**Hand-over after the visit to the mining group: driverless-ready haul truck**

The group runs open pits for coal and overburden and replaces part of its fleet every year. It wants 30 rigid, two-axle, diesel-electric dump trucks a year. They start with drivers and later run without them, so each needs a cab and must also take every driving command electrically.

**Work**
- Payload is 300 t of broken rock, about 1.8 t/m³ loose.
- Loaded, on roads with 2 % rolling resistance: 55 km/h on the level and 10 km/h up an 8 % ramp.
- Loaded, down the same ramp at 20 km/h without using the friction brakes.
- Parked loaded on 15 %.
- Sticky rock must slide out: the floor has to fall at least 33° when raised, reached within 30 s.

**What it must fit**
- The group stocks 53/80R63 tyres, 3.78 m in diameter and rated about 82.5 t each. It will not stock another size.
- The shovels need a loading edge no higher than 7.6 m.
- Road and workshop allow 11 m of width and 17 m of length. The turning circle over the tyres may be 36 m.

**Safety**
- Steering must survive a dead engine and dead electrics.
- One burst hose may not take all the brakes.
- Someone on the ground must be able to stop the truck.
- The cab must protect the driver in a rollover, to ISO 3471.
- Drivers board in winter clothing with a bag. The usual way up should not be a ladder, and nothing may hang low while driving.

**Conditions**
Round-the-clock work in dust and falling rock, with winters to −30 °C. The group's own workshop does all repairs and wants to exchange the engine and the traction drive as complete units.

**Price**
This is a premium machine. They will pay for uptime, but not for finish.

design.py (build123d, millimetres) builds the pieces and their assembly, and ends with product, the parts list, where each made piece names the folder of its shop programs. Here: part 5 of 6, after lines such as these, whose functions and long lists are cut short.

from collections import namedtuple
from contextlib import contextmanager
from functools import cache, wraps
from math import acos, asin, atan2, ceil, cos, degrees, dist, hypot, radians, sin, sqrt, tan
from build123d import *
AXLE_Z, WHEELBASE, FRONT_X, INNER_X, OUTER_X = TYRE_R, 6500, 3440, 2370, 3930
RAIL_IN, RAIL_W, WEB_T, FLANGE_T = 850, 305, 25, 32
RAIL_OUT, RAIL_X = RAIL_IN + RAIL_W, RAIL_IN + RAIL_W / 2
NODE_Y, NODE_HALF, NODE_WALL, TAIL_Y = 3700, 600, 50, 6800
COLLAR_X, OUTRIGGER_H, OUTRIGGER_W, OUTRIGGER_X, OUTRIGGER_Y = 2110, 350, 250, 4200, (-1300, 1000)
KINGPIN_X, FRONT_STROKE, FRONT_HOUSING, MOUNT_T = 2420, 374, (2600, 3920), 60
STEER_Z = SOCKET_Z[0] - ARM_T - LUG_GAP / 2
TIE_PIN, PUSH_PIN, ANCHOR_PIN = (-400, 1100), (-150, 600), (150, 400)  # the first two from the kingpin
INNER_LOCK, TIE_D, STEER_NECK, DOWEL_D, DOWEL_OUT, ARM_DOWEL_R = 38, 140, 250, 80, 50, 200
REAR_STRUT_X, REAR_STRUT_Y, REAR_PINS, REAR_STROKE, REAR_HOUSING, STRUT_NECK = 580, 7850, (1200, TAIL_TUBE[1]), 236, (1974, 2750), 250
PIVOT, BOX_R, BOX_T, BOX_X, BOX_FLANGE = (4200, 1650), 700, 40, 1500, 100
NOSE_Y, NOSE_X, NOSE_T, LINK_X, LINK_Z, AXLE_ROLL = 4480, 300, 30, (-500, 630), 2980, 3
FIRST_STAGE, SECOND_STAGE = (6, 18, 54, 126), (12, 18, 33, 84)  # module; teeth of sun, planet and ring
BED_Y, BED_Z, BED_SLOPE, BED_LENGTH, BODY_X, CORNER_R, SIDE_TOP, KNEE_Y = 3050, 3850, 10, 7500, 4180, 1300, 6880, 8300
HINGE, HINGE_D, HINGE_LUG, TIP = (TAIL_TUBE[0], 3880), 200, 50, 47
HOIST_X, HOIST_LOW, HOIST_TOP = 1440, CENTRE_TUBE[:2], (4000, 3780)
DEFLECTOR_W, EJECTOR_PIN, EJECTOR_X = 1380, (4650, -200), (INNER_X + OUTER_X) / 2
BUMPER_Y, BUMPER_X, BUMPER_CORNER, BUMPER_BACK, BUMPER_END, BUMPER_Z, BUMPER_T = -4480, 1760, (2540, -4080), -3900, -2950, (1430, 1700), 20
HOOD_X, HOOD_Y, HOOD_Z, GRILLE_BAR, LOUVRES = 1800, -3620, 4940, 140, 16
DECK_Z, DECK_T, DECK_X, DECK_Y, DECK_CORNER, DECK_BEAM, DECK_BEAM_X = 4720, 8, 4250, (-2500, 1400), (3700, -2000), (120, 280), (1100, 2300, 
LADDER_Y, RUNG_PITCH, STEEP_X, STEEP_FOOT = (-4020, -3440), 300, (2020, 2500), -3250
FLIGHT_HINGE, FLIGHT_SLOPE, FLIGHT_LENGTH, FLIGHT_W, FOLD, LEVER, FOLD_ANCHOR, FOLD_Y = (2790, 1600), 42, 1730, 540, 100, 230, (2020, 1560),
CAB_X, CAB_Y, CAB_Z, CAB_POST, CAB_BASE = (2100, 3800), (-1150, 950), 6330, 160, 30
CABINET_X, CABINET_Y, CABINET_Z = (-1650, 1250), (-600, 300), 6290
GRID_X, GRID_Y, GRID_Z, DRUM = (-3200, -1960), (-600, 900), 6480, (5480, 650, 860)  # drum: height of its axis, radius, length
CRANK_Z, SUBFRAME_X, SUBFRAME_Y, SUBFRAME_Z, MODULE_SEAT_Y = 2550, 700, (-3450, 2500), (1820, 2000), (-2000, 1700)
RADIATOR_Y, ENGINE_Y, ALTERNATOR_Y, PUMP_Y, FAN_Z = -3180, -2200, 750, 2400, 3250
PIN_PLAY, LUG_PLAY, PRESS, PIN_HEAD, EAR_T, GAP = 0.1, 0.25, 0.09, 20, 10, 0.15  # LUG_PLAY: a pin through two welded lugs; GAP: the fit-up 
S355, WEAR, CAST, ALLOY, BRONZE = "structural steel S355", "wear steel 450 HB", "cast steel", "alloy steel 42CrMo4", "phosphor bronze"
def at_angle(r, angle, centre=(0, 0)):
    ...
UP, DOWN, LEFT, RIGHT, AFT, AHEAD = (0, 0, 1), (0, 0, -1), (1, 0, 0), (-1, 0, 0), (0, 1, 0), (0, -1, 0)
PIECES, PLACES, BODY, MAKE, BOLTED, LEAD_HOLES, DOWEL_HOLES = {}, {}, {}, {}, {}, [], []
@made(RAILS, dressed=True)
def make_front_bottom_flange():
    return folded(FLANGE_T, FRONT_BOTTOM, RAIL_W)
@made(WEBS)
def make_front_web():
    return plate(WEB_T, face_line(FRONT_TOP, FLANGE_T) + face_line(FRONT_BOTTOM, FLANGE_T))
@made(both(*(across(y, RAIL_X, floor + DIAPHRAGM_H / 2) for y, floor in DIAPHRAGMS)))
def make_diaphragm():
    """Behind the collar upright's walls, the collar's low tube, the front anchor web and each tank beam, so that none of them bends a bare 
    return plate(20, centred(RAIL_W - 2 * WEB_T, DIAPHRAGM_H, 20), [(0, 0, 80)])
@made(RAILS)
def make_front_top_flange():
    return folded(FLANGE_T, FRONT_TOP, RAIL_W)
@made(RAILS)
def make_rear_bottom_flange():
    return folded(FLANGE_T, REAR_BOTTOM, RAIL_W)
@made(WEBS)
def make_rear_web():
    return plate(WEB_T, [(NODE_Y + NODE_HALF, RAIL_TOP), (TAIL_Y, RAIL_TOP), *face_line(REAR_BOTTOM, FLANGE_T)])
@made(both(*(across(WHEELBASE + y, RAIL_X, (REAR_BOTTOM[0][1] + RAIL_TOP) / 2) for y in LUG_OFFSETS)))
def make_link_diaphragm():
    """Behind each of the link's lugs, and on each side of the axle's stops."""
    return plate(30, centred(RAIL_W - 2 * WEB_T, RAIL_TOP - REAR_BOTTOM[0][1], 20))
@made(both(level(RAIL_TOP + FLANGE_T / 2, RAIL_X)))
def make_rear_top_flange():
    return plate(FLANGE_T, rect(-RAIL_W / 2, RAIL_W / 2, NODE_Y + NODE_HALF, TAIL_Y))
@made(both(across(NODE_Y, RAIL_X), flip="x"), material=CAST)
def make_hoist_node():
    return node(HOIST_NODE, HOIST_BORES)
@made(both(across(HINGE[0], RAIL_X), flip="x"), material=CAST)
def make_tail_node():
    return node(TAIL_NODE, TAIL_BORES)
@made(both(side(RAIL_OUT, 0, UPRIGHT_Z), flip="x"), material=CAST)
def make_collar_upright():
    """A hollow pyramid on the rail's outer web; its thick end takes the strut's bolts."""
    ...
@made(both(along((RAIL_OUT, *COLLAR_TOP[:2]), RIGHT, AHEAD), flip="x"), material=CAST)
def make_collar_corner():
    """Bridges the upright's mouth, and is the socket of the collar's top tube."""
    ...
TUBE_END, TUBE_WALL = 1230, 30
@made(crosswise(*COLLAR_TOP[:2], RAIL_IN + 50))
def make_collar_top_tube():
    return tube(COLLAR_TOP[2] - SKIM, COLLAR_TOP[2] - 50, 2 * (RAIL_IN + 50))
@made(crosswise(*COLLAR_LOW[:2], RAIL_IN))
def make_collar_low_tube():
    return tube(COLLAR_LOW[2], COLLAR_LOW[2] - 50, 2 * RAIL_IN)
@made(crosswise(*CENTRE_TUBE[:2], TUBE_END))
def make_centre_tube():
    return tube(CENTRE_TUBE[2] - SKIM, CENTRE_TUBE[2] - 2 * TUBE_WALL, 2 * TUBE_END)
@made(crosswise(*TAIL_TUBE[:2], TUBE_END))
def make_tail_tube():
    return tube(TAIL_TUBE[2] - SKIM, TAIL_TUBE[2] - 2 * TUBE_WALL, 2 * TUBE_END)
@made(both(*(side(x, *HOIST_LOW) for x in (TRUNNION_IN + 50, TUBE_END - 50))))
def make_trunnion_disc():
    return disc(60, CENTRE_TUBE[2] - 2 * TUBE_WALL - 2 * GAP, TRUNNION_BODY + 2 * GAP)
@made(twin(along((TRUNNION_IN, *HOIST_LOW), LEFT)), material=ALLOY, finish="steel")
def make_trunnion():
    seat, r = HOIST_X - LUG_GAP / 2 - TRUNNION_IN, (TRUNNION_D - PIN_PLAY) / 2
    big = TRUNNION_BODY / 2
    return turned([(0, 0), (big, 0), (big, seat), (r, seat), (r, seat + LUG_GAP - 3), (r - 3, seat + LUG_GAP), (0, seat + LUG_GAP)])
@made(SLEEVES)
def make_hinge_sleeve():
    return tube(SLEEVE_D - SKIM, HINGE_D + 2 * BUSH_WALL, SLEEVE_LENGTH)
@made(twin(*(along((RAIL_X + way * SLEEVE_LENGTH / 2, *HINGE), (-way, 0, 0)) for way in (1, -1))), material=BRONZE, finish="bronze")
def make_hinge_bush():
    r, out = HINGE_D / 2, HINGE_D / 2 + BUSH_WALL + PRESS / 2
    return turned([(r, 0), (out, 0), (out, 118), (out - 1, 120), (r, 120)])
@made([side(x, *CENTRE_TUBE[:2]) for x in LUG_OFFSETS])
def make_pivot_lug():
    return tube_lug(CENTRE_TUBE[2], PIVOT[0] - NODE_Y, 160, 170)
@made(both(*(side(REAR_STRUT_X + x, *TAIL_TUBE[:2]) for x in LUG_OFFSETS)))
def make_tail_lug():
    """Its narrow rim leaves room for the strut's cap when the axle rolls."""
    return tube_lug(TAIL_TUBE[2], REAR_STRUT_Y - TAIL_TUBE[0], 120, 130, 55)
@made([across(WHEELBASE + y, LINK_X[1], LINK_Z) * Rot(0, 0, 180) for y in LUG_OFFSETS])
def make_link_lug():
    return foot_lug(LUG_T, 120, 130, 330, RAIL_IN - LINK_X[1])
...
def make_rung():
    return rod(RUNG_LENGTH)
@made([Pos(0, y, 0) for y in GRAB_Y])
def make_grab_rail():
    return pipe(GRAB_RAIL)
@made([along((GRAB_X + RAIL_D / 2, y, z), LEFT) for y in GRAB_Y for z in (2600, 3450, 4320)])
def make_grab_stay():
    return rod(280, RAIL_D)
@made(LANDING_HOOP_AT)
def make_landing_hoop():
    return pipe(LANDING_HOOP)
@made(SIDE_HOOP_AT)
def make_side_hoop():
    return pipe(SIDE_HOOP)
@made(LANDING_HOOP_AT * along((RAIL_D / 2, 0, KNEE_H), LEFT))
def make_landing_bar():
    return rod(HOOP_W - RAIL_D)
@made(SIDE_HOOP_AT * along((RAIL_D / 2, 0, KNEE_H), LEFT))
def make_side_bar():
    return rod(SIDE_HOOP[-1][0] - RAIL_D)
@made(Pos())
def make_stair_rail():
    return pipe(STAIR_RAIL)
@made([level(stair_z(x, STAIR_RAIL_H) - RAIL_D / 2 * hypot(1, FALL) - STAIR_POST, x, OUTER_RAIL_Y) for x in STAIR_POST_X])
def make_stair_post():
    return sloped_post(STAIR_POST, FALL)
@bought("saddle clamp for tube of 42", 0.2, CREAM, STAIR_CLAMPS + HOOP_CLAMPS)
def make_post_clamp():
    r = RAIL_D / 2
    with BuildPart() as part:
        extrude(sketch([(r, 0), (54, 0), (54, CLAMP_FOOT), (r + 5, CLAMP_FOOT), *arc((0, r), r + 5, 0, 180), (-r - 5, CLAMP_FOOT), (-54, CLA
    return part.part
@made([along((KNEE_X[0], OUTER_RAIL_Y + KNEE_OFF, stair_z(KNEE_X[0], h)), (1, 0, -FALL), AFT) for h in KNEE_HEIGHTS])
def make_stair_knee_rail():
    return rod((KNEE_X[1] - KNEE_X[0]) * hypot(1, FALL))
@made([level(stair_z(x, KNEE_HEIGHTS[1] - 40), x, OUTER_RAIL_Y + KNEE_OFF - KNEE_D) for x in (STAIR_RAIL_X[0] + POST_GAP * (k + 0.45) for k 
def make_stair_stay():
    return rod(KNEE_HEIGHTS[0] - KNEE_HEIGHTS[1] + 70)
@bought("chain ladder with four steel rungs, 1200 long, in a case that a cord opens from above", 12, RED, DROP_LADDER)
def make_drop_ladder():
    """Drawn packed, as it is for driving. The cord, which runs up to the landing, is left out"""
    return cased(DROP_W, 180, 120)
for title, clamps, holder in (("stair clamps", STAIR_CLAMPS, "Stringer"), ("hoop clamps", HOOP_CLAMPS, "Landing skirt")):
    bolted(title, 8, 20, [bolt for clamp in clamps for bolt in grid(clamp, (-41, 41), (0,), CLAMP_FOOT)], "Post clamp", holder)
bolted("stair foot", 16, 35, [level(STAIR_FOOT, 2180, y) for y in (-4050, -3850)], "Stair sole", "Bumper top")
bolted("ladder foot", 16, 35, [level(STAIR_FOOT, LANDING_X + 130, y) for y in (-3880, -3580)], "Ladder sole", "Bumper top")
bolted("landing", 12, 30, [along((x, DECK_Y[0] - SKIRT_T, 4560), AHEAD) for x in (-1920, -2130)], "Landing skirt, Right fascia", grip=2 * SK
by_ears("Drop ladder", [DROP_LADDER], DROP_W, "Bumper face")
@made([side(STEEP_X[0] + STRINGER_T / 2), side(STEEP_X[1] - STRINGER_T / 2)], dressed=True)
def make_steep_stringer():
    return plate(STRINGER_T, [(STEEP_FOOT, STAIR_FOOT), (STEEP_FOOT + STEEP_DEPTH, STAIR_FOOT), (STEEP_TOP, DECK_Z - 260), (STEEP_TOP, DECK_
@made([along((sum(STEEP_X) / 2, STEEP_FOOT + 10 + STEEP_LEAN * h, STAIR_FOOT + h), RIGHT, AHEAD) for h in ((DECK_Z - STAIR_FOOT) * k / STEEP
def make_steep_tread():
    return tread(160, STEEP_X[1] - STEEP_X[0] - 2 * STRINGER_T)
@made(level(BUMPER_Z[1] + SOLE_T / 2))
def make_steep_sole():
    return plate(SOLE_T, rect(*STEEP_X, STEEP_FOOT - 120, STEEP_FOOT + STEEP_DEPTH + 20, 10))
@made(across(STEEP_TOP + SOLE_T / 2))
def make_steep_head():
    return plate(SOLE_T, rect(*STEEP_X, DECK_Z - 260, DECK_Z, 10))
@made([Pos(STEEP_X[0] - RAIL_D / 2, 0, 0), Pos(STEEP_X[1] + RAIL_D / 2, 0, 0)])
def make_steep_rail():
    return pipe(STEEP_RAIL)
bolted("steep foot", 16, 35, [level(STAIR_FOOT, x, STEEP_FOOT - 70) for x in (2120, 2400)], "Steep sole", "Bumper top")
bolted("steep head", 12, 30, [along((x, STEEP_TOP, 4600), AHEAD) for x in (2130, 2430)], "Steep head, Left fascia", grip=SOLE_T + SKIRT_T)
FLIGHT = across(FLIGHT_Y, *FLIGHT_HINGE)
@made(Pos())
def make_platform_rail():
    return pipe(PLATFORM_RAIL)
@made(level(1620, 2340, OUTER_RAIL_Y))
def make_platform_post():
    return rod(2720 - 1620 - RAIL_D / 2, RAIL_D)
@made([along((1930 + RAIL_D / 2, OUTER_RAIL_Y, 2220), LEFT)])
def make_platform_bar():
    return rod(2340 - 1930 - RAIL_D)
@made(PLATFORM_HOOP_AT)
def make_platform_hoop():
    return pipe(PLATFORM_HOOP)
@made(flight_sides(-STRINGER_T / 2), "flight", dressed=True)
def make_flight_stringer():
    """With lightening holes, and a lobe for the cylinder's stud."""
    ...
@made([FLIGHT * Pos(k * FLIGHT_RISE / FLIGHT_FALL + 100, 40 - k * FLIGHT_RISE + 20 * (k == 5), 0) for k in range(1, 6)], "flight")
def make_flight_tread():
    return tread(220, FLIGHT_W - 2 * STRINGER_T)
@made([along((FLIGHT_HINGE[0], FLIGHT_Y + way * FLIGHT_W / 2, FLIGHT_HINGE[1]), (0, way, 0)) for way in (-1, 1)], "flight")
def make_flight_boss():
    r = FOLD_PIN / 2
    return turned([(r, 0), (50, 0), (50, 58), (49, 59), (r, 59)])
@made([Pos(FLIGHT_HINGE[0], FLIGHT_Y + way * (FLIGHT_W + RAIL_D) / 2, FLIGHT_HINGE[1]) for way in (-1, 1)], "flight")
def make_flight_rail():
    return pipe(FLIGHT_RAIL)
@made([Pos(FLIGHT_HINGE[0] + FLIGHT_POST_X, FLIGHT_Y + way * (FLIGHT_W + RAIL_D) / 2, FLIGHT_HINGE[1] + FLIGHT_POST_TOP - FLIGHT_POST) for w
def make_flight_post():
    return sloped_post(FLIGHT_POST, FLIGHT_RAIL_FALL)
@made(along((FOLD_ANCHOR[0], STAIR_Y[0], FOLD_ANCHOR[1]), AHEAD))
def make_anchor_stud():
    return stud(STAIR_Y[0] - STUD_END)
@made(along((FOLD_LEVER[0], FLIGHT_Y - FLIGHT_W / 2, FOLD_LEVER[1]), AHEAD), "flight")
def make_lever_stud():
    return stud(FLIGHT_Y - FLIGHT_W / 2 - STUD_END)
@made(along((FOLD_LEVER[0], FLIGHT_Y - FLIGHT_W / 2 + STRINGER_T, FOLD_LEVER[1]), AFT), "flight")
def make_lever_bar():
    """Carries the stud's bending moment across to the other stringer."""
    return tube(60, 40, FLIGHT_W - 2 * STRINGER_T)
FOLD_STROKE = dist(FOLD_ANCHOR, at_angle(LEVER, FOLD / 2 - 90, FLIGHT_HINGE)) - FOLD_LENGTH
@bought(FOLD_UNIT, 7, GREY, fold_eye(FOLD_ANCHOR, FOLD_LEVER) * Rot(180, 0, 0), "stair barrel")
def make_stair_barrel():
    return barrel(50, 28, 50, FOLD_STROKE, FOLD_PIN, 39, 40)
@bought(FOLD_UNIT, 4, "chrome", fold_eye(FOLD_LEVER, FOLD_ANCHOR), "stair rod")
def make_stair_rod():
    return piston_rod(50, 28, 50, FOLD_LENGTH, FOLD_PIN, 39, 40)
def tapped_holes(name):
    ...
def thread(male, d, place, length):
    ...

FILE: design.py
def enter_fasteners(name, words, places, bodies):
    """Adds copies of a bolt or nut to the parts list, and gives their names."""
    PIECES[name], first = words, len(PLACES.setdefault(name, []))
    PLACES[name] += places
    BODY.setdefault(name, []).extend(bodies if isinstance(bodies, list) else [bodies] * len(places))
    return [f"{name}-{first + k + 1}" for k in range(len(places))]


FASTENERS = {}
for title, joint in BOLTED.items():
    size = f"M{joint.d}x{joint.length}"
    words = {"bought": f"ISO4017 {size}"} if joint.d <= 24 and joint.length <= 200 else {"bought": f"hexagon bolt {size}, class 10.9", "material": ALLOY, "finish": "zinc steel", "threads": [thread(True, joint.d, Pos(), joint.length)]}
    FASTENERS[title] = enter_fasteners(f"Bolt {size}", words, joint.places, joint.body)
    if not joint.into:
        FASTENERS[title] += enter_fasteners(f"Nut M{joint.d}", {"bought": f"ISO4032 M{joint.d}"}, [p * Pos(0, 0, -joint.grip) * Rot(180, 0, 0) for p in joint.places], joint.body)


# ---------------------------------------------------------------- order of assembly

Copy = namedtuple("Copy", "name kind place body corners centre")
Bench = namedtuple("Bench", "steps copies welded where")
OUT, IN, HANDS = "out", "in", {"left": 1, "right": -1}
AXIAL, BACKWARD = Vector(UP), Vector(DOWN)  # a Vector is a way in the piece's own axes
BENCHES, FITTED, JOINS = [Bench([], [], [], ())], set(), []
NO_SEAM = {  # these meet only at a corner
    ("Stringer", "Landing"), ("Crossbeam", "Body corner"), ("Corner rib", "Body floor"), ("Corner rib", "Body side"), ("Runner web", "Front wall"), ("Canopy beam", "Arch web"), ("Canopy beam", "Corner fascia"),
    ("Anchor web", "Front bottom flange"), ("Cab roof beam", "Cab cross beam"),
}
NO_SEAM |= {(post, floor) for post in ("Rail post", "Left rail", "Right rail", "Rear rail", "Centre rail", "Hood rail") for floor in ("Left deck", "Right deck", "Centre deck", "Hood top")}  # and these under a collar


@cache
def copies(kind):
    box = MAKE[kind].blank().bounding_box() if kind in MAKE else None
    corners = [(x, y, z) for x in (box.min.X, box.max.X) for y in (box.min.Y, box.max.Y) for z in (box.min.Z, box.max.Z)] if box else [(0, 0, 0)]
    found = []
    for k, place in enumerate(PLACES[kind]):
        points = [(place * Pos(*corner)).position for corner in corners]
        centre, body = sum(points, Vector()) / len(points), BODY[kind] if isinstance(BODY[kind], str) else BODY[kind][k]
        found.append(Copy(f"{kind}-{k + 1}", kind, place, body.format("left" if centre.X > 0 else "right"), points, centre))
    return found


def extent(group, way):
    heights = [corner.dot(Vector(way)) for copy in group for corner in copy.corners]
    return min(heights), max(heights)


@cache
def placed(name):
    kind, number = name.rsplit("-", 1)
    copy = copies(kind)[int(number) - 1]
    return copy.place * MAKE[kind].blank(), [extent([copy], way) for way in (LEFT, AFT, UP)]


def touch(a, b):
    (one, box), (other, other_box) = placed(a.name), placed(b.name)
    near = all(low < other_high + 1 and other_low < high + 1 for (low, high), (other_low, other_high) in zip(box, other_box))
    return a.body == b.body and near and one.distance_to(other) < 1.25 * GAP


def step(names, group, way, travel):
    """way: a direction, OUT or IN from the truck's middle, or a list of moves. Without a travel the group moves by its own length."""
    if isinstance(way, list):
        return {"put": names, "path": way}
    if way in (OUT, IN):
        way = LEFT if (way == OUT) == (sum(copy.centre.X for copy in group) > 0) else RIGHT
    elif isinstance(way, Vector):
        way = tuple((Location((0, 0, 0), group[0].place.orientation) * Pos(way.normalized())).position)
    low, high = extent(group, way or UP)
    return {"put": names, "from": [round(v, 5) for v in way], "travel": travel or round(high - low + 20)} if way else {"put": names}


def take(candidates, where=None, count=None):
    bench = BENCHES[-1]
    found = [copy for copy in candidates if copy.name not in FITTED and all(test(copy.centre) for test in (*bench.where, where) if test)][:count]
    FITTED.update(copy.name for copy in found)
    bench.copies.extend(found)
    return found


def put(kinds, way=None, travel=None, where=None, count=None):
    """Puts the copies on one by one; the first on a bench needs no way."""
    found = [copy for kind in kinds.split(", ") for copy in take(copies(kind), where, count)]
    for copy in found:
        BENCHES[-1].steps.append(step([copy.name], [copy], way if BENCHES[-1].steps else None, travel))
    return found


def seam(group):
    """MAG welds between a group and all of the weldment that it touches."""
    JOINS.extend([copy.name, other.name, "weld"] for copy in group for other in BENCHES[-1].welded if (copy.kind, other.kind) not in NO_SEAM and touch(copy, other))
    BENCHES[-1].welded.extend(group)


def weld(*words, **more):
    for copy in put(*words, **more):
        seam([copy])


def unit(kinds, way=None, travel=None, where=None, count=None):
    """The parts of one bought unit go in together."""
    found = [copy for kind in kinds.split(", ") for copy in take(copies(kind), where, count)]
    BENCHES[-1].steps.append(step([copy.name for copy in found], found, way, travel))


def fasteners(titles):
    return [copy for kind in PLACES if kind not in MAKE for copy in copies(kind) if any(copy.name in FASTENERS[title] for title in titles.split(", "))]


def screw(titles, where=None, singly=False, travel=None):
    for title in titles.split(", "):
        ways = {}
        for copy in take(fasteners(title), where):
            ways.setdefault((copy.name if singly else copy.kind, *step([], [copy], AXIAL, 1)["from"]), []).append(copy.name)
        BENCHES[-1].steps.extend({"put": names, "from": way, "travel": travel or BOLTED[title].length + 5} for (_, *way), names in ways.items())


@contextmanager
def aside(name, way, travel=None, where=None, welded=False):
    """What the block puts together is built on a bench of its own, and comes in as one."""
    BENCHES.append(Bench([], [], [], (*BENCHES[-1].where, where)))
    yield
    group = BENCHES.pop()
    BENCHES[-1].steps.extend([{"group": name, "steps": group.steps}, step([f"@{name}"], group.copies, way, travel)])
    BENCHES[-1].copies.extend(group.copies)
    if welded:
        seam(group.welded)


def within(x=(-1e5, 1e5), y=(-1e5, 1e5), hand=None):
    """A test for the copies on one side, or in a zone; with a hand, x counts outward."""
    return lambda centre: (x[0] < HANDS[hand] * centre.X < x[1] and HANDS[hand] * centre.X > 0 if hand else x[0] < centre.X < x[1]) and y[0] < centre.Y < y[1]


def pins(size, where=None):
    put(f"Pin {size}", AXIAL, where=where)
    put(f"Cap {size}", AXIAL, where=where)
    screw(f"pins {size}", where)


def bearings(size, count):
    for _ in range(count):
        unit(f"Ball {size}, Race {size}", AXIAL, count=1)


def weld_frame():
    weld("Centre tube")
    weld("Pivot lug", OUT, TUBE_END)
    weld("Hoist node", OUT, 450)
    for hand in HANDS:
        with aside(f"{hand} trunnion", OUT, where=within(hand=hand), welded=True):
            weld("Trunnion")
            weld("Trunnion disc", OUT, 700)
    weld("Front bottom flange, Rear bottom flange", DOWN, 200)
    weld("Front web, Rear web", IN, where=within(x=(-RAIL_X, RAIL_X)))
    weld("Diaphragm, Link diaphragm, Front top flange, Rear top flange", OUT)
    weld("Front web, Rear web", OUT)
    with aside("tail", AFT, welded=True):
        weld("Tail tube")
        weld("Tail lug, Tail node, Hinge sleeve", OUT, 850)
        weld("Tail plate", AFT, 400)
    weld("Collar low tube, Anchor web, Steering anchor", DOWN)
    weld("Collar upright, Strut stop", OUT)
    with aside("collar top", UP, welded=True):
        weld("Collar top tube")
        weld("Collar corner", OUT)
    weld("Link lug, Manifold pad, Switch pad", IN, where=within(hand="left"))
    weld("Valve pad", IN)
    weld("Module seat web, Module seat, Deck post, Outrigger, Deck seat, Pad shim", UP)
    weld("Hanger lug", AFT)
    weld("Accumulator pad, Tank beam, Axle stop", OUT)
    weld("Tank seat", UP)
    weld("Bumper back", AHEAD)
    weld("Bumper top", UP)
    weld("Bumper face", AHEAD)
    weld("Bumper bottom, Tow eye", DOWN)
    weld("Front cheek, Back cheek, Platform, Platform hoop", UP)
    weld("Anchor stud, Platform rail, Platform post, Platform bar", AHEAD)
    put("Hinge bush", BACKWARD)
    put("Body pad", UP)
    put("Module mount", UP, count=len(UPPER_CUSHIONS))


def fill_strut(name, rod, length):
    put("Strut bush", UP, length, count=1)
    put("Bush spacer, Strut bush, Stop ring", UP, length)
    with aside(f"{name} rod", UP, 2 * length):
        weld(rod)
        weld("Strut piston", UP)
        weld("Rod plug", DOWN, 80)
        weld("Rod end, Large eye", DOWN, count=1)
    put("Rod seal", DOWN, length)
    screw("rod seals")


def build_front_corner(hand):
    corner = within(y=(-900, 900), x=(COLLAR_X, FRONT_X + 500), hand=hand)
    with aside(f"{hand} front strut", OUT, where=corner):
        weld("Front housing")
        weld("Strut gland", DOWN)
        weld("Strut saddle", Vector(-1, 2, 0))
        weld("Strut mount", IN)
        fill_strut(f"{hand} front", "Front rod", 1400)
        put("Cap ring, Strut cap, Strut sensor", UP)
        screw("strut caps, Strut sensor")
    screw("struts", corner)
    with aside(f"{hand} spindle", DOWN, 900, corner):
        put("Spindle")
        put("Front caliper carrier", OUT, 850)
        screw("front carriers")
        with aside(f"{hand} front hub", OUT):
            put("Front hub")
            unit("Front inner cone, Front inner cup", IN, 220)
            unit("Front outer cone, Front outer cup", OUT, 200)
            put("Front face seal, Front brake disc", IN)
            screw("front discs")
            put("Dowel pin", IN)
        put("Front shim, Bearing retainer", OUT, 100)
        screw("retainers")
        put("Hub cap", OUT)
        put("Front caliper", Vector(LEFT))
        screw("hub caps, front calipers")
    with aside(f"{hand} steering arm", DOWN, where=corner):
        put("Steering arm")
        put("Torque dowel", UP)
    screw("steering arms, rod ends", corner)


def build_steering():
    with aside("tie rod", DOWN, where=within(y=(0, NODE_Y))):
        weld("Tie tube")
        weld("Large eye", OUT)
        bearings(120, 2)
    for hand in HANDS:
        with aside(f"{hand} steering cylinder", DOWN, where=within(hand=hand)):
            unit("Steering barrel, Steering rod")
            bearings(120, 2)
    put("Eye shim 120", AFT, 300, within(y=(0, NODE_Y)))
    pins(120, within(y=(0, NODE_Y)))


def fit_cover(name, seal, way, travel):
    with aside(f"{name} cover", way, travel):
        put("Bearing cover", count=1)
        put(seal, way, count=1)
    screw(f"{name.split(maxsplit=1)[1]} covers")


def build_drive(hand):
    put("Motor frame")
    put("Torque dowel", OUT)
    with aside(f"{hand} rear hub", OUT, 1300):
        put("Rear hub")
        unit("Rear inner cone, Rear inner cup", IN, 220)
        unit("Rear outer cone, Rear outer cup", OUT, 1000)
        put("Rear face seal", IN)
    put("Rear shim", OUT, 700)
    unit("Fixed carrier, Ring gear, Second planet, First carrier, First planet, Sun shaft", OUT)  # drawn onto its oiled dowels by three studs in the bolts' holes
    put("Gear cover, Cover seal", OUT, 300)
    screw("carriers, ring gears")
    put("Rear caliper carrier", OUT, 150)
    put("Dowel pin", OUT)
    screw("rear carriers")
    put("Rear brake disc, Cap 80", OUT, 350)
    put("Rear caliper", Vector(LEFT), 160)
    screw("brake discs, rear calipers")
    with aside(f"{hand} motor", IN, 300):
        weld("Motor housing")
        with aside(f"{hand} drive shield", OUT, welded=True):
            weld("Drive shield, Pilot ring", OUT, count=1)
            weld("Pilot ring", IN, count=1)
        fit_cover(f"{hand} inner drive", "Inner labyrinth", IN, 1000)
        unit("Stator, Rotor", IN)
        with aside(f"{hand} brake shield", IN, 300):
            weld("Brake shield, Pilot ring", OUT)
            fit_cover(f"{hand} inner brake", "Inner labyrinth", OUT, 50)
        screw("stators, brake shields")
        for end, way in (("drive", OUT), ("brake", IN)):
            unit("Rotor bearing inner, Rotor bearing outer", way, 260, count=1)
            fit_cover(f"{hand} outer {end}", "Outer labyrinth", way, 260)
        unit("Parking brake, Parking discs", IN)
        screw("parking brakes")
        put("Speed sensor", IN)
        screw("speed sensors")
    screw("motors")


def build_rear_axle():
    with aside("rear axle", DOWN, 1500):
        weld("Axle shell")
        weld("Axle ring, Axle flange", OUT, 1000)
        weld("Nose cheek, Nose gusset, Nose end, Pivot eye", AHEAD, 300)
        weld("Nose top, Link tower, Link cheek", UP)
        weld("Nose bottom", DOWN)
        weld("Axle lug", AFT)
        bearings(160, 1)
        for hand in HANDS:
            with aside(f"{hand} wheel drive", OUT, 1400, within(hand=hand)):
                build_drive(hand)
        put("Axle hatch", AFT)
        screw("motor frames, hatch", singly=True)
    put("Eye shim 160", DOWN, 350)
    pins(160, within(x=(-RAIL_IN, RAIL_IN)))
    with aside("link", UP, where=within(y=(TAIL_Y - 600, TAIL_Y))):
        weld("Link tube")
        weld("Large eye", OUT)
        bearings(120, 2)
    put("Eye shim 120", UP, 300, within(y=(TAIL_Y - 600, TAIL_Y)))
    for hand in HANDS:
        with aside(f"{hand} rear strut", AFT, where=within(hand=hand)):
            weld("Rear housing")
            weld("Strut gland", DOWN)
            fill_strut(f"{hand} rear", "Rear rod", 900)
            put("Cap ring", UP)
            with aside(f"{hand} rear cap", UP):
                weld("Strut cap, Large eye", UP)
            put("Strut sensor", UP)
            screw("rear caps, Strut sensor")
            bearings(120, 2)
    put("Eye shim 120", AFT, 300)
    pins(120)
    put("Tail lamp, Camera, Radar", AFT, where=within(y=(TAIL_Y, KNEE_Y)))
    screw("Tail lamp, tail camera, tail radar")


def build_power():
    with aside("power module", AHEAD, 7600):
        weld("Subframe tie", count=1)
        weld("Subframe beam", UP)
        weld("Subframe tie", DOWN)
        weld("Subframe pad, Radiator shelf", UP)
        put("Engine, Alternator", UP)
        put("Pump stack", AFT)
        put("Fan", AHEAD)
        screw("engine, alternator, pumps, fan")
        put("Radiator", AHEAD)
        screw("radiator")
    put("Module mount, Mount sleeve", DOWN)
    screw("module")
    for hand in HANDS:
        outward = (HANDS[hand] * EXHAUST_WAY[0], *EXHAUST_WAY[1:])
        with aside(f"{hand} exhaust", [(0, 500, 0), (0, 0, 1500)], where=within(hand=hand)):
            weld("Exhaust bellows, Exhaust elbow", AFT)
            weld("Exhaust pipe, Silencer, Exhaust pipe", outward, 200, count=1)
            put("Exhaust hanger", outward, 600)
            weld("Exhaust spout", outward)
    screw("exhaust, hangers", singly=True)
    for hand, fluid in zip(HANDS, ("Oil", "Fuel")):
        with aside(f"{fluid} tank", UP, where=within(hand=hand)):
            weld(f"{fluid} tank trough")
            weld(f"Tank end, Tank inner end, Tank baffle, {fluid} tank lid", UP)
            weld("Tank foot", DOWN)
            put("Filler", UP)
            screw(f"{fluid.lower()} filler")
    put("Accumulator", OUT)
    put("Manifold, Hoist valve, Body switch", IN)
    screw("tanks, accumulators, manifold, Hoist valve, Body switch", singly=True)
    put(f"{VALVE_KINDS}, Brake valve, Parking valve, Pressure filter", AXIAL)
    screw("valves, brake valves, Pressure filter", singly=True, travel=300)
    for hand in HANDS:
        unit("Hoist barrel, First stage, Second stage, Hoist rod", OUT, 200, within(hand=hand))
    put("Cap 200", OUT, where=within(y=(0, TAIL_Y)))
    screw("trunnions")


def lamps(kind, titles):
    for lamp in [copy for copy in copies(kind) if copy.name not in FITTED and all(test(copy.centre) for test in BENCHES[-1].where if test)]:
        unit(f"{kind}, Lamp lens", AXIAL, where=lambda centre: (centre - lamp.centre).length < 2 * LAMP_PITCH)
    screw(titles)


def build_hood():
    with aside("hood", AHEAD, where=within(x=(-2000, 2000), y=(BUMPER_BACK, DECK_Y[0]))):
        weld("Hood top")
        weld("Left hood side, Right hood side", OUT)
        weld("Grille stile, Grille bar, Grille mullion, Louvre, Grille flange", AHEAD)
        put("Grille frame", AHEAD, count=2)
        for hand in HANDS:
            with aside(f"{hand} upper grille frame", AHEAD, where=within(hand=hand)):
                weld("Grille frame, Head lamp plate", AHEAD)
        put("Ladder lamp", RIGHT)
        screw("grille, Ladder lamp")
        weld("Lamp back, Lamp hood, Post collar, Rail post, Hood rail", UP)
        weld("Hood knee rail", (-1, 1, 0), 100)
        lamps("Head lamp", "Head lamp")
        lamps("Twin lamp", "top lamps")
    screw("hood")


def build_decks():
    with aside("centre deck", UP, where=within(x=(-HOOD_X, HOOD_X))):
        weld("Centre deck")
        weld("Deck beam, Centre joist, Deck foot", DOWN)
        weld("Post collar, Rail post, Centre rail, Toe board", UP)
        weld("Centre knee rail", AFT)
    for hand in HANDS:
        side_ = hand.capitalize()
        with aside(f"{hand} deck", UP, 2700, within(hand=hand)):
            weld(f"{side_} deck")
            weld(f"{side_} fascia, Deck beam, Outer deck beam, Deck joist, Cab bearer, Deck foot, Guard cheek", DOWN)
            weld("Tyre guard", AFT, 100)
            weld(f"Post collar, Rail post, {side_} rail", UP)
            weld("Deck knee rail", (-HANDS[hand], 1, 0), 50)
            weld("Rear rail", UP)
            weld("Rear knee rail", AFT)
            put("Air cleaner, Sign board, Outer flap, Inner flap, Flap bar, Marker lamp", AHEAD)
            put("Camera, Side radar", AXIAL)
            with aside(f"{hand} mirror", OUT):
                weld("Mirror foot")
                weld("Mirror arm", OUT)
                weld("Mirror stay, Mirror bar", AFT)
                put("Mirror head", AFT)
                screw("Mirror head")
            put("Fire unit", UP)
            put("Extinguisher", [(0, 0, 380), (0, 900, 0)])
            screw(f"cleaners, signs, Marker lamp, flaps, {side_} mirror, {side_} camera, {side_} radar, {side_} extinguishers, Fire unit", singly=True)
            lamps("Twin lamp", f"{hand} lamp")
    screw("decks")


def build_cab_and_cabinets():
    with aside("cab", UP, where=within(hand="left")):
        weld("Cab floor")
        weld("Cab post, Cab cross beam, Cab roof beam, Cab end wall, Cab side wall, Cab roof, Cab visor", UP, 1600)
        put("Console", [(0, 0, 100), (0, 950, 0), (1100, 0, 0)])
        put("Stop button, Seat", [(0, 0, 100), (1100, 0, 0)])
        for bolt in take(fasteners("Console, Seat, cab stop")):
            BENCHES[-1].steps.append(step([bolt.name], [bolt], [(0, 0, 1250), (0, sum(DOOR[:2]) / 2 + 20 - bolt.centre.Y, 0), (1500, 0, 0)], None))
        for copy in take(copies("Steering unit") + fasteners("Steering unit")):
            BENCHES[-1].steps.append(step([copy.name], [copy], [(-100, 0, 0), (0, sum(DOOR[:2]) / 2 - copy.centre.Y, 0), (-1100, 0, 0)], None))
        for way, zone in ((RIGHT, (CAB_X[0] - 50, CAB_MID)), (LEFT, (CAB_MID, CAB_X[1] + 50))):
            put("Cab door, Outer door, Door light, Quarter light, Door latch", way, where=within(x=zone))
        put("Windscreen", AHEAD, count=1)
        put("Windscreen", AFT)
        for _ in DOOR_HINGES:
            unit("Hinge base, Hinge leaf", RIGHT, count=1)
        screw("outer door, hinge bases, hinge leaves, Door latch")
    screw("cab", singly=True)
    with aside("drive cabinet", UP):
        weld("Cabinet floor")
        weld("Cabinet shell, Cabinet front, Cabinet roof", UP)
        put("Phase module, Rectifier, Link capacitor, Contactor, Blower inverter, Controller, Fuse box, Board spacer, Control board", AHEAD, 950)
        screw("Phase module, Rectifier, Link capacitor, Contactor, Blower inverter, Controller, Fuse box, board")
        put("Cabinet door", AHEAD)
        screw("cabinet doors")
    screw("cabinet", singly=True)
    put("Blower", [(0, 20, 0), (0, 0, 1700)])
    screw("Blower", singly=True)
    with aside("grid box", UP):
        weld("Grid hood")
        weld("Grid fan wall, Grid drum, Drum rib", RIGHT, 900)
        put("Resistor bank", RIGHT, 1000)
        screw("grid bank")
        put("Grid blower", LEFT, 1300)
        screw("grid blower")
        weld("Grid inlet", LEFT)
        put("Grid guard", RIGHT, 200)
        screw("grid guard", travel=200)
        put("Grid cover", AHEAD)
        screw("grid cover")
    screw("grid box", singly=True)


def build_stairs():
    with aside("battery box", UP):
        weld("Battery box, Battery box end", UP)
    put("Battery", UP)
    screw("batteries")
    put("Battery lid, Isolator, Grease pump", UP)
    put("Lid handle, Radar, Stop button", AXIAL)
    screw("battery lid, Isolator, Grease pump, Radar, ground stop")
    with aside("steep ladder", UP, 300):
        weld("Steep sole, Steep stringer", UP)
        weld("Steep tread", AHEAD)
        weld("Steep head", AFT)
        weld("Steep rail", LEFT, where=within(x=(sum(STEEP_X) / 2, DECK_X)))
        weld("Steep rail", RIGHT)
    screw("steep foot, steep head")
    with aside("stair", UP, 400):
        weld("Landing")
        weld("Landing skirt, Ladder post, Ladder sole", DOWN, 400)
        weld("Rung", RIGHT)
        weld("Stringer, Stair tread", UP)
        weld("Stair sole", DOWN)
        weld("Side hoop", UP)
        weld("Side bar", RIGHT)
        weld("Landing hoop, Landing bar, Stair rail, Stair post", AHEAD)
        weld("Stair knee rail", AFT)
        weld("Stair stay", AHEAD)
        weld("Grab stay", RIGHT, 500)
        weld("Grab rail", [(0, 0, 60), (-500, 0, 0)])
        put("Post clamp", AHEAD)
        screw("stair clamps, hoop clamps")
    screw("stair foot, ladder foot, landing")
    put("Drop ladder", RIGHT)
    screw("Drop ladder")
    with aside("flight", LEFT, 400):
        weld("Flight stringer", count=1)
        weld("Flight tread, Lever bar, Flight stringer", AFT, 100)
        weld("Flight boss, Lever stud", AXIAL)
        weld("Flight post, Flight rail", AHEAD, count=1)
        weld("Flight post, Flight rail", AFT)
    unit("Stair barrel, Stair rod", AHEAD)
    pins(FOLD_PIN, within(y=(-5000, 0)))
    screw("anchor stud, lever stud")


def build_wheels():
    for hand in HANDS:
        unit("Inner rim, Tyre", OUT, 2300, within(x=(0, EJECTOR_X), hand=hand))
    screw("inner wheels")
    for hand in HANDS:
        for y in (0, WHEELBASE):
            unit("Rim, Tyre", OUT, where=within(y=(y - 100, y + 100), hand=hand))
    screw("front wheels, outer wheels")


def build_body():
    under, ahead = (tuple((BED * Pos(*way)).position - BED.position) for way in (DOWN, AHEAD))
    with aside("dump body", UP, 1500):
        weld("Body floor")
        weld("Body corner, Body side, Top rail, Tail rail, Rock deflector, Deflector gusset", OUT)
        weld("Front wall", ahead, 100)
        weld("Crossbeam", under)
        weld("Corner rib, Rib cover", under, 300)
        weld("Runner web, Ejector lug", under, 300)
        weld("Hoist beam, Runner block, Hoist bracket, Hoist lug", under, 500)
        weld("Runner stiffener, Runner sole, Hinge lug", DOWN)
        weld("Tower cheek, Tower gusset, Tower plate", ahead, 700)
        with aside("canopy", AHEAD, 500, welded=True):
            weld("Canopy roof")
            weld("Cross rib, Left inner rib, Right inner rib, Left outer rib, Right outer rib, Arch web, Arch sole", DOWN)
            weld("Front fascia, Corner fascia", AHEAD)
            weld("Side fascia, Canopy wing", OUT)
            weld("Canopy beam, Wing gusset", DOWN)
        weld("Canopy knee", (0, -1, -1), 300)
        put("Rock ejector", DOWN, 200)
        pins(FOLD_PIN)
    pins(200)
    put("Pin 160", AXIAL)
    put("Cap 160", [(0, 220, -130), (0, 1800, 0)])
    screw("pins 160", travel=650)


# Bought rings, seals, dowels and stators are drawn at their nominal sizes; their interference lies in their own tolerance
PRESSED = {
    "Hinge bush": "Hinge sleeve", "Strut bush, Stop ring": "Front housing, Rear housing", "Front inner cone, Front outer cone": "Spindle", "Front inner cup, Front outer cup, Front face seal": "Front hub",
    "Race 120": "Large eye, Steering barrel, Steering rod", "Race 160": "Pivot eye", "Torque dowel, Rear inner cone, Rear outer cone": "Motor frame, Steering arm", "Rear inner cup, Rear outer cup, Rear face seal": "Rear hub",
    "Cover seal": "Gear cover", "Stator": "Motor housing", "Rotor bearing inner, Parking discs": "Rotor", "Rotor bearing outer": "Drive shield, Brake shield",
    "Inner labyrinth, Outer labyrinth": "Bearing cover", "Dowel pin": "Front hub, Fixed carrier", "Torque dowel": "Fixed carrier",
}
GLUED = {"Body pad": "Pad shim", "Windscreen": "Cab end wall", "Quarter light": "Cab side wall", "Door light": "Cab door, Outer door", "Lamp lens": "Head lamp, Twin lamp"}


def assemble():
    """Gives the order, and fills in the joins."""
    weld_frame()
    for hand in HANDS:
        build_front_corner(hand)
    for stage in (build_steering, build_rear_axle, build_power, build_hood, build_decks, build_cab_and_cabinets, build_stairs, build_wheels, build_body):
        stage()
    for join, table in (("press", PRESSED), ("glue", GLUED)):
        for kinds in table.items():
            pieces, seats = ([copy for kind in names.split(", ") for copy in copies(kind)] for names in kinds)
            JOINS.extend([piece.name, seat.name, join] for piece in pieces for seat in seats if touch(piece, seat))
    return BENCHES[0].steps

# ---------------------------------------------------------------- axes and drives

PITCH = degrees(asin(REAR_STROKE / 2 / (REAR_STRUT_Y - PIVOT[0])))
SPHERICAL_TILT = 6  # of GE120ES
JOINTS, LOOPS, COUPLES = [], [], []


def axis(name, kind, on, moves, at, way, travel=None, **words):
    JOINTS.append({"name": name, "type": kind, "on": on, "moves": moves, "at": tuple(at), "axis": tuple(Vector(way).normalized()), **({"range": travel} if travel else {}), **words})


def swivel(name, on, moves, at, way, turn):
    """A spherical bearing whose pin lies along way."""
    tilt = [-SPHERICAL_TILT, SPHERICAL_TILT]
    axis(name, "ball", on, moves, at, way, {"tilt": tilt, "lean": tilt, "turn": [-turn, turn]})


def close(a, b, at, way=None):
    LOOPS.append({"between": [a, b], "at": tuple(at), **({"axis": way} if way else {"type": "ball"})})


def mesh(follows, drive, ratio, *gears):
    COUPLES.append({"follows": follows, "drive": drive, "ratio": ratio, "between": gears, "unit": True})


def steering_axes(hand, s, k):
    lock = sorted((s * INNER_LOCK, -s * OUTER_LOCK))
    axis(f"{hand} kingpin", "turn-slide", "frame", f"{hand} spindle", (s * KINGPIN_X, 0, AXLE_Z), UP, {"slide": [-FRONT_STROKE / 2, FRONT_STROKE / 2], "turn": lock}, holds_by="load")  # gas and oil carry it
    axis(f"{hand} front wheel", "hinge", f"{hand} spindle", f"{hand} front wheel", (s * FRONT_X, 0, AXLE_Z), LEFT)
    anchor, push = (Vector(s * x, y, STEER_Z) for x, y in (ANCHOR_PIN, PUSH_AT))
    swivel(f"{hand} steering anchor", "frame", f"{hand} steering barrel", anchor, UP, 10)
    axis(f"{hand} steering", "slide", f"{hand} steering barrel", f"{hand} steering rod", push, push - anchor, STEER_STROKE)
    close(f"{hand} steering rod", f"{hand} spindle", push)


def rear_axes(hand, s, k):
    low, top = ((s * REAR_STRUT_X, REAR_STRUT_Y, z) for z in REAR_PINS)
    swivel(f"{hand} strut top", "frame", f"{hand} rear strut", top, LEFT, 3)
    axis(f"{hand} rear strut", "slide", f"{hand} rear strut", f"{hand} rear rod", low, UP, [-REAR_STROKE / 2, REAR_STROKE / 2], holds_by="load")
    close(f"{hand} rear rod", "axle", low)
    for part in ("rear wheel", "first carrier", "rotor"):
        axis(f"{hand} {part}", "hinge", "axle", f"{hand} {part}", (s * INNER_X, *AXLE), LEFT)
    for n in (1, 2, 3):
        copy = 3 * (k - 1) + n
        axis(f"{hand} second planet {n}", "hinge", "axle", f"{hand} second planet {n}", PLACES["Second planet"][copy - 1].position, LEFT)
        axis(f"{hand} first planet {n}", "hinge", f"{hand} first carrier", f"{hand} first planet {n}", PLACES["First planet"][copy - 1].position, LEFT)
        mesh(f"{hand} second planet {n}", f"{hand} rear wheel", SECOND_STAGE[3] / SECOND_STAGE[2], f"Second planet-{copy}", f"Ring gear-{k}")
        mesh(f"{hand} first planet {n}", f"{hand} first carrier", -FIRST_STAGE[3] / FIRST_STAGE[2], f"First planet-{copy}", f"First carrier-{k}")
    mesh(f"{hand} first carrier", f"{hand} second planet 1", -SECOND_STAGE[2] / SECOND_STAGE[1], f"First carrier-{k}", f"Second planet-{3 * k - 2}")
    mesh(f"{hand} rotor", f"{hand} first carrier", 1 + FIRST_STAGE[3] / FIRST_STAGE[1], f"Sun shaft-{k}", f"First carrier-{k}")


def hoist_axes(hand, s, k):
    low, top = Vector(s * HOIST_X, *HOIST_LOW), Vector(s * HOIST_X, *HOIST_TOP)
    stages = [f"{hand} {part}" for part in ("hoist barrel", "first stage", "second stage", "hoist rod")]
    axis(f"{hand} trunnion", "hinge", "frame", stages[0], low, RIGHT, [-2, 9])
    for outer, inner in zip(stages, stages[1:]):
        axis(inner, "slide", outer, inner, low, top - low, [0, STAGE_STROKE])
    close(stages[-1], "body", top, LEFT)
    axis(f"{hand} ejector", "hinge", "body", f"{hand} ejector", (s * EJECTOR_X, *EJECTOR_AT[1:]), LEFT, slack=True)


def axes():
    axis("axle pivot", "ball", "frame", "axle", (0, *PIVOT), LEFT, {"tilt": [-AXLE_ROLL, AXLE_ROLL], "lean": [-AXLE_ROLL, AXLE_ROLL], "turn": [-PITCH, PITCH]}, holds_by="load")
    swivel("link", "frame", "link", (LINK_X[1], WHEELBASE, LINK_Z), AFT, 6)
    close("link", "axle", (LINK_X[0], WHEELBASE, LINK_Z))
    axis("tip", "hinge", "frame", "body", (0, *HINGE), RIGHT, [0, TIP])
    for k, (hand, s) in enumerate(HANDS.items(), 1):
        for part in (steering_axes, rear_axes, hoist_axes):
            part(hand, s, k)
    swivel("tie rod", "left spindle", "tie rod", (*TIE_AT, STEER_Z), UP, 45)
    close("tie rod", "right spindle", (-TIE_AT[0], TIE_AT[1], STEER_Z))
    anchor, lever = (Vector(x, FOLD_Y, z) for x, z in (FOLD_ANCHOR, FOLD_LEVER))
    axis("stair", "hinge", "frame", "flight", FLIGHT.position, AHEAD, [0, FOLD])
    axis("stair anchor", "hinge", "frame", "stair barrel", anchor, AHEAD, [-10, 10])
    axis("stair cylinder", "slide", "stair barrel", "stair rod", lever, lever - anchor, [0, FOLD_STROKE])
    close("stair rod", "flight", lever, AHEAD)
    axis("door", "hinge", "frame", "door", DOOR_HINGES[0].position, DOWN, [0, DOOR_SWING], holds_by=["Hinge base-1", "Hinge leaf-1"])
    return JOINTS


def bodies():
    found = {"frame": []}
    for copy in (copy for kind in PLACES for copy in copies(kind)):
        found.setdefault(copy.body, []).append(copy.name)
    return found


def tolerances():
    """A front disc is reamed with its hub. A reducer's dowel holes take their places from its motor frame's, through which they are reamed at assembly."""
    def dowel_circle(face, depth, register, **bands):
        holes = [{"at": (place.position.X, place.position.Y, face + depth / 2), **bands} for place in DOWELS]
        return {"datums": [(DOWEL_PCD / 4, 0, face), (register, 0, face + depth / 2)], "features": holes}

    return {
        "Motor frame": dowel_circle(FRAME_END, -DOWEL_IN, REAR_BEARINGS[1][0] / 2, size="H7", position=FRAME_ZONE),
        "Torque dowel": {"features": [{"at": (d / 2, 0, z), "size": "h6"} for d, z in ((DOWEL_D + PRESS, DOWEL_IN / 2), (DOWEL_TIP_D, DOWEL_IN + DOWEL_OUT / 2))]},
        "together": [["Front brake disc", "Front hub"]],
    }


def pieces():
    """The parts list, with the tapped holes of the bought units."""
    return {name: {**words, "threads": tapped_holes(name)} if "bought" in words and name in MAKE and tapped_holes(name) else words for name, words in PIECES.items()}


# ---------------------------------------------------------------- cables and hoses
# Plugs, glands, clamps, tees and the grease lines are left out

CABLES, TRAY_Z, TERMINAL_Y, WINDOW_Y, CABINET_LOW, BAR_D = [], 4470, CABINET_BACK - 570, 100, 4810, 44
ORANGE, BLACK, RED_LEAD, EARTH = "orange rubber", "black rubber", "red rubber", "green rubber"


def cable(d, finish, *route):
    """A route of corners; the name of a body in it holds for the corners after it."""
    corners, body, through = [], "frame", []
    for item in route:
        if isinstance(item, str):
            body = item
        else:
            corners.append((body, Vector(item)))
    ways = [b - a for (_, a), (_, b) in zip(corners, corners[1:])]
    for k, (body, corner) in enumerate(corners):
        near = ways[max(k - 1, 0) : k + 1]
        room = min(way.length * (0.95 if way in (ways[0], ways[-1]) else 0.48) for way in near)
        back = min(room, max(3.5 * d * tan(radians(near[0].get_angle(near[-1]) / 2)), 2 * d)) if len(near) > 1 else 0
        through += [[body, [round(v, 1) for v in corner + way.normalized() * shift], [round(v, 4) for v in way.normalized()]] for way, shift in zip(near, (-back, back))]
    CABLES.append({"d": d, "finish": finish, "through": through})


def point(place, x=0, y=0, z=0):
    return tuple((place * Pos(x, y, z)).position)


def from_cabinet(start, x):
    """From a unit's front down the aisle, and out through the floor at x."""
    return start, (start[0], AISLE_Y, start[2]), (start[0], AISLE_Y, CABINET_LOW), (x, WINDOW_Y, CABINET_LOW), (x, WINDOW_Y, TRAY_Z)


def into_nose(hole):
    """Along the frame, in a slack loop to the axle, and through a hole in its nose."""
    x, top = hole[0], nose_place(NOSE_TOP, -1) * Pos(*hole[:2], 0)
    return (x, 2100, TRAY_Z), (x, 2450, 2950), (x, 4000, 2950), "axle", point(top, z=450), point(top, z=-220)

def traction_cables():
    for k, x in enumerate((390, 435, 480)):  # they drop to the alternator 290 or more from the exhaust
        cable(40, ORANGE, *from_cabinet(point(RECTIFIER, TERMINAL_PITCH * (k - 1) / 2, 0, 570), x), (x + 290, 800, TRAY_Z + 50), (x + 290, 1250, TRAY_Z + 50), (x + 290, 1250, CRANK_Z + 640))
    for k, (module, hole) in enumerate(zip(PHASE_MODULES, NOSE_LEADS)):
        s, (y, z) = 1 if hole[0] > 0 else -1, at_angle(375, 135 + 45 * (k % 3), AXLE)
        cable(40, ORANGE, *from_cabinet(point(module, z=570), hole[0]), *into_nose(hole), (hole[0], 5750, (z + 2 * AXLE_Z) / 3), (s * 120, y, z), (s * (BOX_X + STACK[0] - 140), y, z))
    bar = lambda x, z: (x, TERMINAL_Y - BAR_D / 2, z)
    for way in (1, -1):
        low, high, end, pole = ROWS[0] + way * TERMINAL_PITCH, ROWS[1] - way * TERMINAL_PITCH, BAYS[2] + 370 - 60 * way, CONTACTOR.position.X
        cable(BAR_D, ORANGE, bar(RECTIFIER.position.X, low), bar(pole - POLE_Y, low))
        cable(BAR_D, ORANGE, bar(pole + POLE_Y, low), bar(end, low), bar(end, high), bar(PHASE_MODULES[6].position.X, high))
        tap, inlet = (PHASE_MODULES[4].position.X, TERMINAL_Y - BAR_D, high), point(BLOWER_INVERTER, -way * TERMINAL_PITCH, 0, 570)
        cable(16, ORANGE, tap, (tap[0], -400, high), (inlet[0], -400, high), inlet)
    for k, (y, z) in enumerate(GRID_LEADS):
        x, end, riser = PHASE_MODULES[6 + k // 2].position.X, point(GRID_FAN, GRID_TERMINALS[1], 80 * (1.5 - k), -70), GRID_X[1] - 250 - 120 * k
        cable(48, ORANGE, (x, TERMINAL_Y - BAR_D * (k % 2), z), (x, y, z), (riser, y, z), (riser, y, GRID_Z - 160), (*end[:2], GRID_Z - 160), end)
    cable(14, EARTH, (GRID_X[1], 350, DECK_Z + 60), (CABINET_X[0] - 150, 350, DECK_Z + 60), (CABINET_X[0] - 30, 330, CABINET_FLOOR))
    cable(14, EARTH, (-800, -80, CABINET_FLOOR), (-800, -40, CABINET_LOW), (-800, WINDOW_Y, CABINET_LOW), (-800, WINDOW_Y, TRAY_Z), (-800, 600, TRAY_Z), (-800, OUTRIGGER_Y[1] - OUTRIGGER_W / 2, OUTRIGGER_Z))
    cable(14, EARTH, (-RAIL_IN, 4700, 2300), (-600, 4700, 2050), "axle", (-450, 4900, 2050), (-450, 4900, AXLE_Z + NOSE_T / 2))
    cable(20, ORANGE, point(GRID_FAN, 580, 0, -120), point(GRID_BLOWER, 580, 0, 520), point(GRID_BLOWER, 170, 0, 520))
    cable(25, ORANGE, *from_cabinet(point(BLOWER_INVERTER, z=570), 560), (560, 1550, TRAY_Z), (500, 1550, 5320), (500, 850, 5320), point(BLOWER, 340, 0, 600))

def low_voltage_cables():
    board, computer, drive = (lambda name: point(BOARD_AT, BUS_SOCKETS[name], -SOCKET_Y, SPACER_H + 6)), (lambda z: point(CONTROLLERS[1], z, 0, 260)), (lambda z: point(CONTROLLERS[0], z, 0, 260))
    posts = [[point(battery, 0, y, BATTERY[2] + 20) for y in (-100, 100)] for battery in BATTERIES]
    raised = lambda post: (*post[:2], post[2] + 40)
    for a, b in ((posts[0][1], posts[1][0]), (posts[2][1], posts[3][0]), (posts[0][0], posts[2][0]), (posts[1][1], posts[3][1])):
        cable(12, BLACK, a, raised(a), raised(b), b)
    for s, post, finish in ((-1, posts[2][0], BLACK), (1, posts[3][1], RED_LEAD)):
        y, z = post[1], BATTERY_TOP - 50
        out = [post, (post[0] + 40, y, z + 20), (BATTERY_X[1] - 120, y, z + 20), (BATTERY_X[1] - 60, y, z), (s * 25, y, z)]
        under = [(s * 25, BUMPER_LEADS[1], 1550), (s * 480, -2400, 1550), (s * 480, -400, 1550), (s * 480, -400, 2420), (s * 480, -50, 2420)]
        if s < 0:
            cable(20, finish, *out, (s * 25, BUMPER_LEADS[1], 1850), *under)
        else:
            cable(20, finish, *out, (25, -3880, z), point(ISOLATOR, 40, -20, 250), point(ISOLATOR, 40, -20, 120))
            cable(20, finish, point(ISOLATOR, 80, 10, 90), (25, BUMPER_LEADS[1] + 10, 1790), *under)
    cable(14, RED_LEAD, (480, ENGINE_Y + 480, 2680), (480, -200, 2680), (480, -50, 2470))
    to_bumper = lambda x: [(-700, -1900, TRAY_Z), (-1300, -2000, 2700), (-1300, -2300, 1300), (x, -2300, 1300), (x, -3300, BUMPER_MID)]
    fuse = lambda way: point(FUSE_BOX, 0, 35 * way, FUSE_BODY[2])
    for way, end in zip((2, 1, -1, -2), (board("supply"), drive(205), computer(205), computer(140))):
        cable(10, RED_LEAD, fuse(way), (fuse(way)[0], -60, fuse(way)[2]), (end[0], -60, end[2]), end)
    cable(20, BLACK, *from_cabinet(fuse(0), -620), *to_bumper(-15), (-15, -3835, BUMPER_MID), (-15, -3835, 1760), point(ISOLATOR, 80, -35, 60))
    cable(8, BLACK, *from_cabinet(computer(160), -640), *to_bumper(15), (15, -3765, BUMPER_MID), (15, -3765, 1740), (-150, -3700, 1740), (-1750, -3700, 1740), point(GREASER, 0, -165, 40))
    gates = [point(module, -180, 0, 520) for module in (*PHASE_MODULES, RECTIFIER, CONTACTOR, BLOWER_INVERTER)]
    for end in gates:
        cable(8, BLACK, drive(-200), (drive(-200)[0], AISLE_Y - 50, drive(-200)[2]), (end[0], AISLE_Y - 50, end[2]), end)
    cable(12, BLACK, *from_cabinet(drive(-100), 410), (725, 900, TRAY_Z - 30), (815, 1250, TRAY_Z - 30), (780, 1380, 4200), (780, 1380, CRANK_Z + 640))
    cable(8, BLACK, *from_cabinet(drive(-70), 580), (580, 2100, TRAY_Z), (580, 2450, 3380), (720, 4000, 3380), (720, 5100, 3380), point(BODY_SWITCH, 0, -20, 50))
    cable(12, BLACK, *from_cabinet(drive(100), 480), (480, -500, TRAY_Z), (0, -750, 4100), (0, -750, CRANK_Z + 1080))
    for name, end in (("traction", drive(180)), ("autonomy", computer(180))):
        cable(10, BLACK, board(name), (board(name)[0], -100, board(name)[2]), (board(name)[0], -100, end[2]), (end[0], -100, end[2]), end)
    cable(20, BLACK, *from_cabinet(board("cab"), 440), (440, -800, TRAY_Z), (700, -900, 4330), (*CAB_LEADS, 4330), (*CAB_LEADS, CAB_FLOOR + 150), (CAB_LEADS[0] + 100, -780, CAB_FLOOR + 150), point(CONSOLE_AT, -300, 0, 150))
    cable(8, BLACK, point(STOP_BUTTONS[1], 0, -37, 30), (3000, -500, CAB_FLOOR + 10), point(CONSOLE_AT, -250, 130, 30))
    sockets = [point(BOARD_AT, x, SOCKET_Y, SPACER_H + 6) for x in VALVE_SOCKETS]
    for k, (valve, source) in enumerate(zip([VALVES[0], BRAKE_VALVE, PARKING_VALVE, VALVES[3], VALVE_PLACES[1]], [*sockets[:2], drive(140), *sockets[2:]])):
        end, x = (point(valve, z=VALVE_BODY[2]), 330 + 25 * k) if k < len(VALVES) else (point(valve, z=240), -405)
        cable(10, BLACK, *from_cabinet(source, x), (x, 2100, TRAY_Z), (x, 2450, 3300), (x, *end[1:]), end)
    for s, hole, sensor in zip((-1, 1), NOSE_LEADS[6:], PLACES["Speed sensor"][::-1]):
        cable(10, BLACK, *from_cabinet(drive(40 * s), hole[0]), *into_nose(hole), (s * 30, 5750, AXLE_Z), (s * 30, *AXLE), point(sensor, z=60))
    for k, (hand, s) in enumerate(HANDS.items()):
        home = lambda n: from_cabinet(computer(-180 + 30 * n + 15 * k), s * (420 + 20 * n))
        x = lambda n: s * (420 + 20 * n)
        front, rear = (point(sensor, z=50) for sensor in STRUT_SENSORS[k::2])
        cable(8, BLACK, *home(0), (x(0), -550, TRAY_Z), (s * 700, -650, 4330), (front[0], -650, 4330), (*front[:2], 4330), front)
        cable(8, BLACK, *home(-1), (x(-1), -550, TRAY_Z), (s * 700, -680, 4330), (s * 4150, -680, 4330), point(SIDE_RADARS[k], z=-100), point(SIDE_RADARS[k]))
        cable(8, BLACK, *home(1), (x(1), 2100, TRAY_Z), (x(1), 2450, 3350), (s * 780, 4000, 3350), (s * 830, 5500, 2720), (s * 830, 5850, 2720), (s * 900, 6100, 2720), (s * 900, 7150, 2720), (s * 790, 7550, 2720), f"{hand} rear strut", (s * 790, 7700, 2880), (s * 790, REAR_STRUT_Y, 2880), (rear[0] + s * 30, REAR_STRUT_Y, 2880))
        cable(8, BLACK, *home(6), (x(6), 650, TRAY_Z), (s * 812, 650, 3500), (s * 812, ANCHOR_PIN[1], 1550), f"{hand} steering barrel", point(ANCHOR_EYES[k], -640, 0, s * 260), point(ANCHOR_EYES[k], -640, 0, s * 100))
        ahead = lambda n: (*home(n), (x(n), -2600, TRAY_Z))
        cable(10, BLACK, *ahead(2), (x(2), -2700, 4800), point(HOOD_LEADS[k], z=-140), point(HOOD_LEADS[k], z=85), point(TOP_LAMPS[k]))
        cable(10, BLACK, *ahead(3), (s * 1700, -2800, TRAY_Z), (s * 1700, -3450, TRAY_Z), (s * 1600, -3450, HEAD_LAMP_LEADS[k].position.Z), point(HEAD_LAMP_LEADS[k], z=-170), point(HEAD_LAMP_LEADS[k]))
        for n, fitting in ((4, CAMERAS[k]), (5, CORNER_LAMPS[k])):
            cable(10, BLACK, *home(n), (x(n), -2200, TRAY_Z), (s * 800, -2430, 4390), (s * 2550, -2430, 4390), (s * 2650, -2430, 4620), *[(s * 3715, -2440, 4620), (s * 3850, -2335, 4620)] * (n == 5), point(fitting, z=-60), point(fitting))
        cable(8, BLACK, point(CORNER_LAMPS[k]), point(CORNER_LAMPS[k], z=-60), point(CORNER_LAMPS[k] * Pos(0, 0, -60), y=-300), point(MARKER_LAMPS[k], z=-50), point(MARKER_LAMPS[k]))
    cable(8, BLACK, *from_cabinet(computer(30), -560), (-560, -2600, TRAY_Z), (-1720, -2800, TRAY_Z - 20), point(STEP_LAMP, z=-80), point(STEP_LAMP))
    cable(10, BLACK, *from_cabinet(computer(45), -580), (-580, 600, TRAY_Z), (-800, 650, 4390), (-4150, 650, 4390), point(SIDE_CAMERA, z=-100), point(SIDE_CAMERA))
    for n, fitting in enumerate([*TAIL_LAMPS, TAIL_CAMERA, TAIL_RADAR]):
        x, behind = -330 - 12 * n, point(fitting, z=-48)
        cable(10, BLACK, *from_cabinet(computer(110 + 6 * n), x), (x, 2100, TRAY_Z), (x, 2450, 3420), (x - 470, 4400, 3420), (x - 470, TAIL_Y - 100, 3420), (behind[0] + 30 * (n == 3), behind[1], 3420), behind, point(fitting))
    for n, fitting in enumerate([*RADARS, STOP_BUTTONS[0]]):
        x = -20 + 13 * n
        last = [(x, -4100, BUMPER_MID)] if n < 3 else [(-600, -3120, 1340), (-2200, -3120, 1340)]
        cable(10, BLACK, *from_cabinet(computer(60 + 20 * n) if n < 3 else board("stop"), -600), *to_bumper(x)[: 5 - (n == 3)], *last, point(fitting, z=-120), point(fitting))


def gallery_mouth(end, way, inside=5):
    return point(VALVE_PLACES[0], end * (MANIFOLD[0] / 2 - inside), way * GALLERY_Y, GALLERY_Z)
